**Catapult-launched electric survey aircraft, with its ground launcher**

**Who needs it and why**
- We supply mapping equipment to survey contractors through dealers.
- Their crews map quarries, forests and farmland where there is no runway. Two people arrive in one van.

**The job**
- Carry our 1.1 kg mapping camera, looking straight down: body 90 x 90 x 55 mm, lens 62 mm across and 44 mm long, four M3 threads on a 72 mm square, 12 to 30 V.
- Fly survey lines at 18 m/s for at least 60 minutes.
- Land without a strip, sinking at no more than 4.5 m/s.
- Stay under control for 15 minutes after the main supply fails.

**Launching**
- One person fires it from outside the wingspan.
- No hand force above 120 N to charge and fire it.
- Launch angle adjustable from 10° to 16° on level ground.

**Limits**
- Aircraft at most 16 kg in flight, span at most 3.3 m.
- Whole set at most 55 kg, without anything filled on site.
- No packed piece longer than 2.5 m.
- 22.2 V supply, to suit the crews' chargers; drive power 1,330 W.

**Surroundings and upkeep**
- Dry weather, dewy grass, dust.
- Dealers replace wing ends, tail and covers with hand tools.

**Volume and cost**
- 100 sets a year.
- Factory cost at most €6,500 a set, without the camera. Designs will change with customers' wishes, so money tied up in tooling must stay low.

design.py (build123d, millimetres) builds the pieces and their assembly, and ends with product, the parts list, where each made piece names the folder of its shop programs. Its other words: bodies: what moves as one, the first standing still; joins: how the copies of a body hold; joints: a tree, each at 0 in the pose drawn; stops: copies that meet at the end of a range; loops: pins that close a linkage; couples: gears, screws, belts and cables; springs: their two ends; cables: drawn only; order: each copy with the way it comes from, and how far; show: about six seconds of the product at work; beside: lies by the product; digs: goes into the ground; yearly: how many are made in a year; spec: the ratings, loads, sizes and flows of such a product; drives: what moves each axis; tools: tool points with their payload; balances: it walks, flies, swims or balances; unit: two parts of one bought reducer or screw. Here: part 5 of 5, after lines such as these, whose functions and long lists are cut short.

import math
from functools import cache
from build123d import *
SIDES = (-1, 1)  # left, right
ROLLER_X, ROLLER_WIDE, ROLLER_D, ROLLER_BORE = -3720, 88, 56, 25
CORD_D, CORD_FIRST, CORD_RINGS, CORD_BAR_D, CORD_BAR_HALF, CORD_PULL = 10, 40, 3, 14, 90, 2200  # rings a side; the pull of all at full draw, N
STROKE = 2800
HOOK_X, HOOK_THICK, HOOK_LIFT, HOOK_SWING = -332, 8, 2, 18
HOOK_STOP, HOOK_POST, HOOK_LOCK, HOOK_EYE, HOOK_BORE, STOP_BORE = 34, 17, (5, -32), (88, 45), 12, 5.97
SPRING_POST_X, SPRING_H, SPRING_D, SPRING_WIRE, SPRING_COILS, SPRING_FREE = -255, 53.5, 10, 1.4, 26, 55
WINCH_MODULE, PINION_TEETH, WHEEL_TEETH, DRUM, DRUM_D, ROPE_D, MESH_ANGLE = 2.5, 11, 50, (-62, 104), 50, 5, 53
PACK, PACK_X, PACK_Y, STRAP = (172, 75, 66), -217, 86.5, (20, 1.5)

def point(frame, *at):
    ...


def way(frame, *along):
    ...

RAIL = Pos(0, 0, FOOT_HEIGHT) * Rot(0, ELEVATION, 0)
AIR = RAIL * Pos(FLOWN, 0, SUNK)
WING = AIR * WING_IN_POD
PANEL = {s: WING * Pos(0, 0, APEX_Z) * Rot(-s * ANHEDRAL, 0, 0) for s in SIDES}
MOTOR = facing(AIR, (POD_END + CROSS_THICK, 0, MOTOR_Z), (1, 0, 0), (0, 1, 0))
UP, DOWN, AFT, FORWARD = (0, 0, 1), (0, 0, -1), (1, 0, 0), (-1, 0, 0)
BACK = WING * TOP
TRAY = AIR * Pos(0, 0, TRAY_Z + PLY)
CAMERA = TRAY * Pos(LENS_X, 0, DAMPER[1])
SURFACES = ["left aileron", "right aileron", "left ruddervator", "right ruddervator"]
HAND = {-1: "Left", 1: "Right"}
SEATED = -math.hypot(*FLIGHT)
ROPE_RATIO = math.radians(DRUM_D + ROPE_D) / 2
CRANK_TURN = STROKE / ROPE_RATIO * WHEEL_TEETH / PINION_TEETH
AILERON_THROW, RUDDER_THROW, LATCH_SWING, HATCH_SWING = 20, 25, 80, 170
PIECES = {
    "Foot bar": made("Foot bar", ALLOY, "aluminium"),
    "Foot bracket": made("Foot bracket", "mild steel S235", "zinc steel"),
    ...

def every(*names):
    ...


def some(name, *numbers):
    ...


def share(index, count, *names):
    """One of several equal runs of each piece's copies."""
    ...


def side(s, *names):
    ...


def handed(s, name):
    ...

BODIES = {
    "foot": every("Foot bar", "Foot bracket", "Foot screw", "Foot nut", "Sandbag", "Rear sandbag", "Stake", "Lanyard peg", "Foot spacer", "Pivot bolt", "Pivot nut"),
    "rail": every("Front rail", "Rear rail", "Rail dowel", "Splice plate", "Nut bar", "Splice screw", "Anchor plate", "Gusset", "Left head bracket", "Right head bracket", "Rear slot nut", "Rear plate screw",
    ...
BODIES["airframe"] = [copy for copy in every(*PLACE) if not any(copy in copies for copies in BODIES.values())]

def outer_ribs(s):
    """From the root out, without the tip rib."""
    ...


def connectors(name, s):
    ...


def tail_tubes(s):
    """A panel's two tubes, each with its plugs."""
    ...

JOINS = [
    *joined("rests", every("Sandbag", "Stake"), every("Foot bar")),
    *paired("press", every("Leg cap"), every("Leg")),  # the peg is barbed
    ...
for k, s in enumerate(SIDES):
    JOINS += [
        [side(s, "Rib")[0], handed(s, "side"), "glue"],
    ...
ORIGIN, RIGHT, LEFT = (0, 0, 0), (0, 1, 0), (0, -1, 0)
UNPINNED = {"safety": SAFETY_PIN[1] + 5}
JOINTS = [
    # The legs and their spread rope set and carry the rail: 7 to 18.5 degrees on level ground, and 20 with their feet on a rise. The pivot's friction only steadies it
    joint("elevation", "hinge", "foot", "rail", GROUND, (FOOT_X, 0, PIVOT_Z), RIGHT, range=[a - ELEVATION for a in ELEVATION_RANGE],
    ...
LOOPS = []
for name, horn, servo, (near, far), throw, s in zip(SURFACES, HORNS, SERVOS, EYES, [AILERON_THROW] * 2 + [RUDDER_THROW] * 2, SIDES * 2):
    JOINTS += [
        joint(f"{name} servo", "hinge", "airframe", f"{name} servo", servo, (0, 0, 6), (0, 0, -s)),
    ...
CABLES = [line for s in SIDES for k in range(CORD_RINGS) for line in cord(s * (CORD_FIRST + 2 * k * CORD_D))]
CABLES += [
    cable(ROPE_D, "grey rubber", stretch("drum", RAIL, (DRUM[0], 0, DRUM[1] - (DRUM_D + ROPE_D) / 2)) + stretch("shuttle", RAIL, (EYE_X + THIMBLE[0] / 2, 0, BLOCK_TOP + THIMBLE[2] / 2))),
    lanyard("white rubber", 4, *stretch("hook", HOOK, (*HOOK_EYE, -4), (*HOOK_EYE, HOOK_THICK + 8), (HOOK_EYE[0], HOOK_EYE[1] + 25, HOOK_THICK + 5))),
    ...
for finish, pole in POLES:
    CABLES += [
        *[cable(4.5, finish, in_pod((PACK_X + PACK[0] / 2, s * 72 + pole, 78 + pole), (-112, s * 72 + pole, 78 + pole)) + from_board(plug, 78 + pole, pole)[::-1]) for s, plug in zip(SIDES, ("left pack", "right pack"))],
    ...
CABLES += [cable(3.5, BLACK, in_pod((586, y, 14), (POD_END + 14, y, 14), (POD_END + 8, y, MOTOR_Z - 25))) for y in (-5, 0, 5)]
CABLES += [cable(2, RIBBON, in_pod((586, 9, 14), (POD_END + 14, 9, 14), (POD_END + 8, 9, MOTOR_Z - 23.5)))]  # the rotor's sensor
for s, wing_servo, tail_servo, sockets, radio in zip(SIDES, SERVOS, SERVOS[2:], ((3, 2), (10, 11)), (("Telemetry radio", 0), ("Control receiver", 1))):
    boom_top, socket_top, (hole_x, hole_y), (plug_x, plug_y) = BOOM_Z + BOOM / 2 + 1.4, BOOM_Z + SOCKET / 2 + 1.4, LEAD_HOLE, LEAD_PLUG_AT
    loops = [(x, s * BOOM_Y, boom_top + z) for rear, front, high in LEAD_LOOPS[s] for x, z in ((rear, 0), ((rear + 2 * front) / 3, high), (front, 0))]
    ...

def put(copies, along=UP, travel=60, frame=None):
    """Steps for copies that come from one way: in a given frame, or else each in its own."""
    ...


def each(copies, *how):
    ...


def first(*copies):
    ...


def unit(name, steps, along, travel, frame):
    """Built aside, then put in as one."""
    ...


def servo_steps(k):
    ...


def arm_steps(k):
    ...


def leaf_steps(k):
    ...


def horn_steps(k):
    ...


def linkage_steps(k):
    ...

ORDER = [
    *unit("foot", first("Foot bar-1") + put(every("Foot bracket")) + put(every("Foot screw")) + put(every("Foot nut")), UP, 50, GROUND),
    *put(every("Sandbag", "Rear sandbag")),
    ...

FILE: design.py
AIRCRAFT = [
    *first("Belly-1"),
    *put(every("Runner"), DOWN),
    *put(every("Spar post", "Tray block", "Front frame") + some("Cover nut", 1, 2)),
    *put(every("Deck")),
    *put(every("Rear frame")),
    *unit("firewall", first("Firewall-1") + put(every("Firewall nut"), UP, 12), UP, 100, AIR),
    *put(every("Motor controller", "Backup pack")),
    *unit("motor cowl", first("Motor cowl-1") + put(every("Cowl insert"), UP, 10), UP, 100, AIR),
    *put(every("Cowl screw"), UP, 20),
    *unit("tray", [
        *first("Tray-1"),
        *put(every("Pack stop", "Damper", "Board nut")),
        *put(every("Damper screw")[:4]),
    ], FORWARD, 200, AIR),
    *unit("latch servo", first("Servo mount-1") + servo_steps(4) + arm_steps(4), AFT, 50, AIR),
    *put(every("Mount screw"), UP, 20),
    *put(every("Mount nut"), UP, 10),
    *unit("left wall", first("Left side-1") + put(side(-1, "Hatch nut"), UP, 10) + put(side(-1, "Tray ledge", "Bulkhead cheek"), RIGHT, 20), LEFT, 60, AIR),
    *put(every("Pack bulkhead"), RIGHT, 20),
    *unit("right wall", [
        *first("Right side-1"),
        *put(side(1, "Tray ledge", "Bulkhead cheek"), LEFT, 20),
        *put(side(1, "Hatch nut") + every("Arming socket", "Power switch"), UP, 30),
        *put(every("Arming screw")),
        *put(every("Arming nut"), UP, 10),
    ], RIGHT, 60, AIR),
    *put(every("Slat"), RIGHT, 300),
    *put(every("Balance bar"), FORWARD, 30),
    *put(every("Balance screw"), UP, 12),
    *[step for k, copy in enumerate(every("Wall block")) for step in unit(f"wall block {k + 1}", first(copy) + put(some("Cover nut", k + 3), UP, 10), UP, 30, AIR)],
    *[step for k, copy in enumerate(every("Batten")) for step in unit(f"batten {k + 1}", first(copy) + put(some("Cover nut", 2 * k + 5, 2 * k + 6), UP, 10), UP, 30, AIR)],
    *[step for k, copy in enumerate(every("Skin block")) for step in unit(f"skin block {k + 1}", first(copy) + put(some("Cover nut", k + 9), UP, 10), UP, 30, AIR)],
    *put(every("Centre spar", "Rear spar"), UP, 1100),
    *[step for s in SIDES for out in [(0, s, 0)] for step in [
        *put(side(s, "Rib")[:1], out, 400), *each([side(s, "Spar web")[0], side(s, "Rib")[1], side(s, "Spar web")[1], side(s, "Rib")[2]], out, 400),
        *put([handed(s, "centre skin")], out, 400),
        *unit(f"{HAND[s].lower()} boom root", first(handed(s, "boom socket")) + put(side(s, "Boom stub"), AFT, 210) + put(side(s, "Stub plug"), AFT, 130), out, 60, WING),
        *put(side(s, "Rib")[3:4], out, 20),
        *put(connectors("Wing socket", s), DOWN, 20),
        *put(side(s, "Grommet"), UP, 10),
    ]],
]
for k, s in enumerate(SIDES):
    out, ribs, webs = (0, s, 0), outer_ribs(s), side(s, "Spar web")[2:]
    AIRCRAFT += unit(f"{HAND[s].lower()} panel", [
        *first(ribs[0]),
        *put(side(s, "Outer spar"), UP, 20),
        *put(side(s, "Joiner"), DOWN, 130),
        *put(connectors("Wing plug", s), DOWN, 20),
        *put(side(s, "Lock block"), UP, 40),
        *put(side(s, "Lock nut"), UP, 10),
        *each([copy for pair in zip(webs, ribs[1:]) for copy in pair], out, 960, WING),
        *put(webs[5:], out, 170),
        *put(side(s, "Aileron spar"), AFT, 80),
        *put(side(s, "Servo rail"), UP, 30),
        *(put(every("Pitot block"), FORWARD, 40) if s > 0 else []),
        *put([handed(s, "outer skin")], out, 970),
        *put(side(s, "Tip rib"), out, 20),
        *(put(every("Pitot tube"), DOWN, 40) if s > 0 else []),
        *unit(f"{SURFACES[k]} drive", [
            *first(handed(s, "servo hatch")),
            *unit(f"{SURFACES[k]} servo", first(*share(k, 5, "Servo case", "Servo output")) + arm_steps(k), DOWN, 50, BACK),
            *put(share(k, 5, "Servo screw"), UP, 14),
        ], UP, 40, BACK),
        *put(side(s, "Servo hatch screw")),
        *put([handed(s, "aileron")], AFT, 80),
        *horn_steps(k),
        *put(side(s, "Horn plate"), DOWN),
        *put(side(s, "Aileron horn screw")),
        *linkage_steps(k),
    ], out, 130, WING)
AIRCRAFT += [
    *put(every("Lock screw")),
    *put(every("Boom"), AFT, 170),
    *put(every("Boom bolt")),
    *put(every("Boom nut")[:4], UP, 14),
    *unit("tail", [
        *first("Ridge-1"),
        *[step for s in SIDES for tube, plugs in tail_tubes(s) for step in unit(tube.lower(), first(tube) + each(plugs, (0, s, 0), 600), DOWN, 30, PANEL[s])],
        *put(every("Tail screw")),
        *put(every("Tail nut")[6:10], UP, 10),
        *put(every("Tail foam"), DOWN, 30),
        *[step for k, s in enumerate(SIDES, 2) for step in [
            *put([handed(s, "root plate")], DOWN, 30, PANEL[s]),
            *put(side(s, "Tail rib"), AFT, 30),
            *unit(f"{SURFACES[k]} drive", first(*side(s, "Servo rib")) + servo_steps(k), AFT, 30, PANEL[s]),
            *put(side(s, "Root cap", "Tail strip"), UP, 40, PANEL[s]),
            *arm_steps(k),
        ]],
        *put(every("Root screw", "Rib screw")),
        *put(every("Tail nut")[:6] + every("Tail nut")[10:], UP, 10),
        *[step for k, s in enumerate(SIDES, 2) for step in [
            *unit(SURFACES[k], first(*side(s, "Ruddervator")) + put(side(s, "Trailing edge"), AFT) + horn_steps(k) + put(side(s, "Tail horn screw")) + put(side(s, "Tail horn nut"), UP, 10), AFT, 100, WING),
            *linkage_steps(k),
        ]],
    ], UP, 60, WING),
    *put(every("Tail bolt")),
    *put(every("Boom nut")[4:], UP, 14),
    {"put": every("Wide tape", "Narrow tape"), "in_place": "wound"},
    *put(every("Wing tape"), DOWN),
    *put(every("Telemetry aerial", "Control aerial", "Lead plug", "Satellite receiver")),
    *unit("motor", first("Motor cross-1") + put(every("Motor stator", "Motor rotor")) + put(every("Motor screw")), UP, 60, MOTOR),
    *put(every("Cross screw")),
    {"put": every("Autopilot", "Telemetry radio", "Control receiver"), "path": [way(AIR, 0, 0, 10), way(AIR, 40, 0, 0), way(AIR, 0, 0, 100)]},
    *put(every("Video transmitter", "Parachute"), UP, 120),
    *unit("camera", first("Camera plate-1") + put(every("Mapping camera")) + put(every("Camera screw")), UP, 150, AIR),
    *put(every("Damper screw")[4:], UP, 12),
    *put(every("Crown skin")),
    *put(every("Cover screw")[6:10]),
    *unit("pilot camera", first("Pilot bracket-1") + put(every("Pilot insert"), UP, 10) + put(every("Pilot camera"), RIGHT) + put(every("Pilot camera screw")), UP, 80, AIR),
    *put(every("Pilot screw")),
    *put(every("Board spacer"), UP, 10),
    {"put": every("Power board"), "path": [way(AIR, 0, 0, 30), way(AIR, -35, 0, 0), way(AIR, 0, 0, 120)]},
    *put(every("Board screw"), UP, 16),
    *put(every("Nose skin"), RIGHT, 300),
    *put(every("Lens window"), DOWN),
    *[{"put": [pack], "turn": {"at": point(TRAY, PACK_X - PACK[0] / 2, 0, 0), "axis": way(AIR, *LEFT), "angle": 3.5}, "path": [way(AIR, 80, 0, 22), way(AIR, 0, 0, 140)]} for pack in every("Battery pack")],
    {"put": every("Pack strap"), "in_place": "threaded"},
    *put(every("Rear cover"), UP, 60, AIR),
    *put(every("Nose screw") + every("Cover screw")[:6]),
    *put(every("Hatch washer"), UP, 10),
    *put(every("Front hatch")),
    *put(every("Hatch screw")),
    {"group": "parachute hatch", "steps": [
        *first("Parachute hatch-1"),
        *each(every("Hatch frame", "Hatch hook"), DOWN),
        *leaf_steps(4),
        *put(every("Mid skin"), DOWN),
        *put(every("Hatch leaf screw")),
        *put(every("Hatch leaf nut"), UP, 10),
    ]},
    {"put": ["@parachute hatch"], "path": [way(AIR, 0, 16, 0), way(AIR, 0, 0, 40)]},
    *put(every("Cover screw")[10:]),
    *put(every("Propeller")),
    *put(every("Spinner nut")),
    *put(every("Arming plug")),
]
ORDER += unit("aircraft", AIRCRAFT, FORWARD, 300, AIR)


def surfaces(stick):
    return dict(zip(SURFACES, (stick * AILERON_THROW, -stick * AILERON_THROW, -stick * RUDDER_THROW, -stick * RUDDER_THROW)))


ROLLER_TURN = math.degrees(STROKE / ((ROLLER_D + CORD_D) / 2))
product = {
    "name": "Catapult-launched twin-boom survey aircraft",
    "yearly": 100,
    "balances": True,
    "beside": every("Rear sandbag", "Lanyard peg"),
    "digs": every("Stake", "Lanyard peg"),
    "pieces": PIECES,
    "bodies": BODIES,
    "joins": JOINS,
    "joints": JOINTS,
    "loops": LOOPS,
    "couples": [
        {"follows": "drum", "drive": "crank", "ratio": PINION_TEETH / WHEEL_TEETH, "between": ["Winch drum-1", "Winch crank-1"], "unit": True},
        {"follows": "shuttle", "drive": "drum", "ratio": ROPE_RATIO, "cable": True},  # the rope only pulls: a hand pushes the shuttle up the rail as it pays out
    ],
    "stops": [
        {"joint": "stroke", "at": 0, "between": ["Carriage shoe-1", "Buffer-1"]},  # under the blow both run on, by the buffer's travel, and come back
        {"joint": "buffer", "at": 0, "between": ["Buffer head-1", "Front rail-1"]},
        {"joint": "safety", "at": 0, "between": ["Safety pin-1", "Shuttle block-1"]},
        {"joint": "stroke", "at": STROKE, "between": ["Catch pin-1", "Shuttle block-1"]},
        {"joint": "shuttle", "at": 0, "between": ["Shuttle block-1", "Winch frame-1"]},
        {"joint": "flight", "at": SEATED, "between": ["Runner-1", "Push block-1"]},
        *[{"joint": "release", "at": at, "between": ["Release hook-1", "Stop pin-1"]} for at in (0, HOOK_SWING)],
        {"joint": "hatch", "at": 0, "between": ["Parachute hatch-1", "Left side-1"]},
    ],
    "springs": [{"copy": "Hook spring-1", "from": ["hook", point(RAIL, HOOK_X + 2, HOOK_POST, SPRING_H)], "to": ["shuttle", point(RAIL, SPRING_POST_X - 2, HOOK_POST, SPRING_H)]}],
    "cables": CABLES,
    "drives": [
        {"joint": "propeller", "by": ["Motor stator-1", "Motor rotor-1"], "rated": 1.5, "peak": 1.75, "speed": 36000, "brake": False},
        *[{"joint": name, "by": share(k, 5, "Servo case", "Servo output"), "rated": 0.85, "peak": 1.9, "speed": 400, "brake": False} for k, name in enumerate(SURFACES + ["latch"])],
    ],
    "tools": [{"on": "Camera plate-1", "at": point(CAMERA, 0, 0, 0), "payload_kg": 1.1}],
    "order": ORDER,
    "show": [
        {"move": {"propeller": 1080, **surfaces(1)}, "seconds": 0.6, "steady": True},
        {"move": {"propeller": 2160, **surfaces(-1)}, "seconds": 0.7, "steady": True},
        {"move": {"propeller": 2520, **surfaces(0), "latch": LATCH_SWING, **UNPINNED}, "seconds": 0.4},
        {"move": {"hatch": 110, "release": HOOK_SWING}, "seconds": 0.5},
        {"move": {"hatch": 0, "flight": SEATED, "crank": CRANK_TURN}, "seconds": 1.2},
        {"move": {"latch": 0, "release": 0}, "seconds": 0.3},
        {"move": {"safety": 0}, "seconds": 0.2},
        {"move": {"crank": 0, "stroke": STROKE, "left roller": ROLLER_TURN, "right roller": ROLLER_TURN}, "seconds": 1.6, "steady": True},
        {"move": UNPINNED, "seconds": 0.2},
        {"move": {"release": HOOK_SWING}, "seconds": 0.3},
        {"move": {"stroke": 0, "left roller": 0, "right roller": 0}, "seconds": 0.5, "steady": True},
        {"move": {"flight": 0, "release": 0}, "seconds": 0.5, "steady": True},
        {"move": {"propeller": 3600, "safety": 0}, "seconds": 0.5, "steady": True},
    ],
    "spec": {
        "grams": 43000,
        "volts": 22.2,
        "watts": 1330,
        "work": [{"drive": "crank", "by": "arm", "out": "shuttle", "travel": STROKE, "newtons": CORD_PULL}],
        "loads": [  # the cords at full draw
            {"on": "Cord bar-1", "newtons": CORD_PULL, "way": way(RAIL, *FORWARD)},
            *[{"on": copy, "newtons": CORD_PULL, "way": way(RAIL, *AFT)} for copy in every("Roller")],
        ],
    },
}
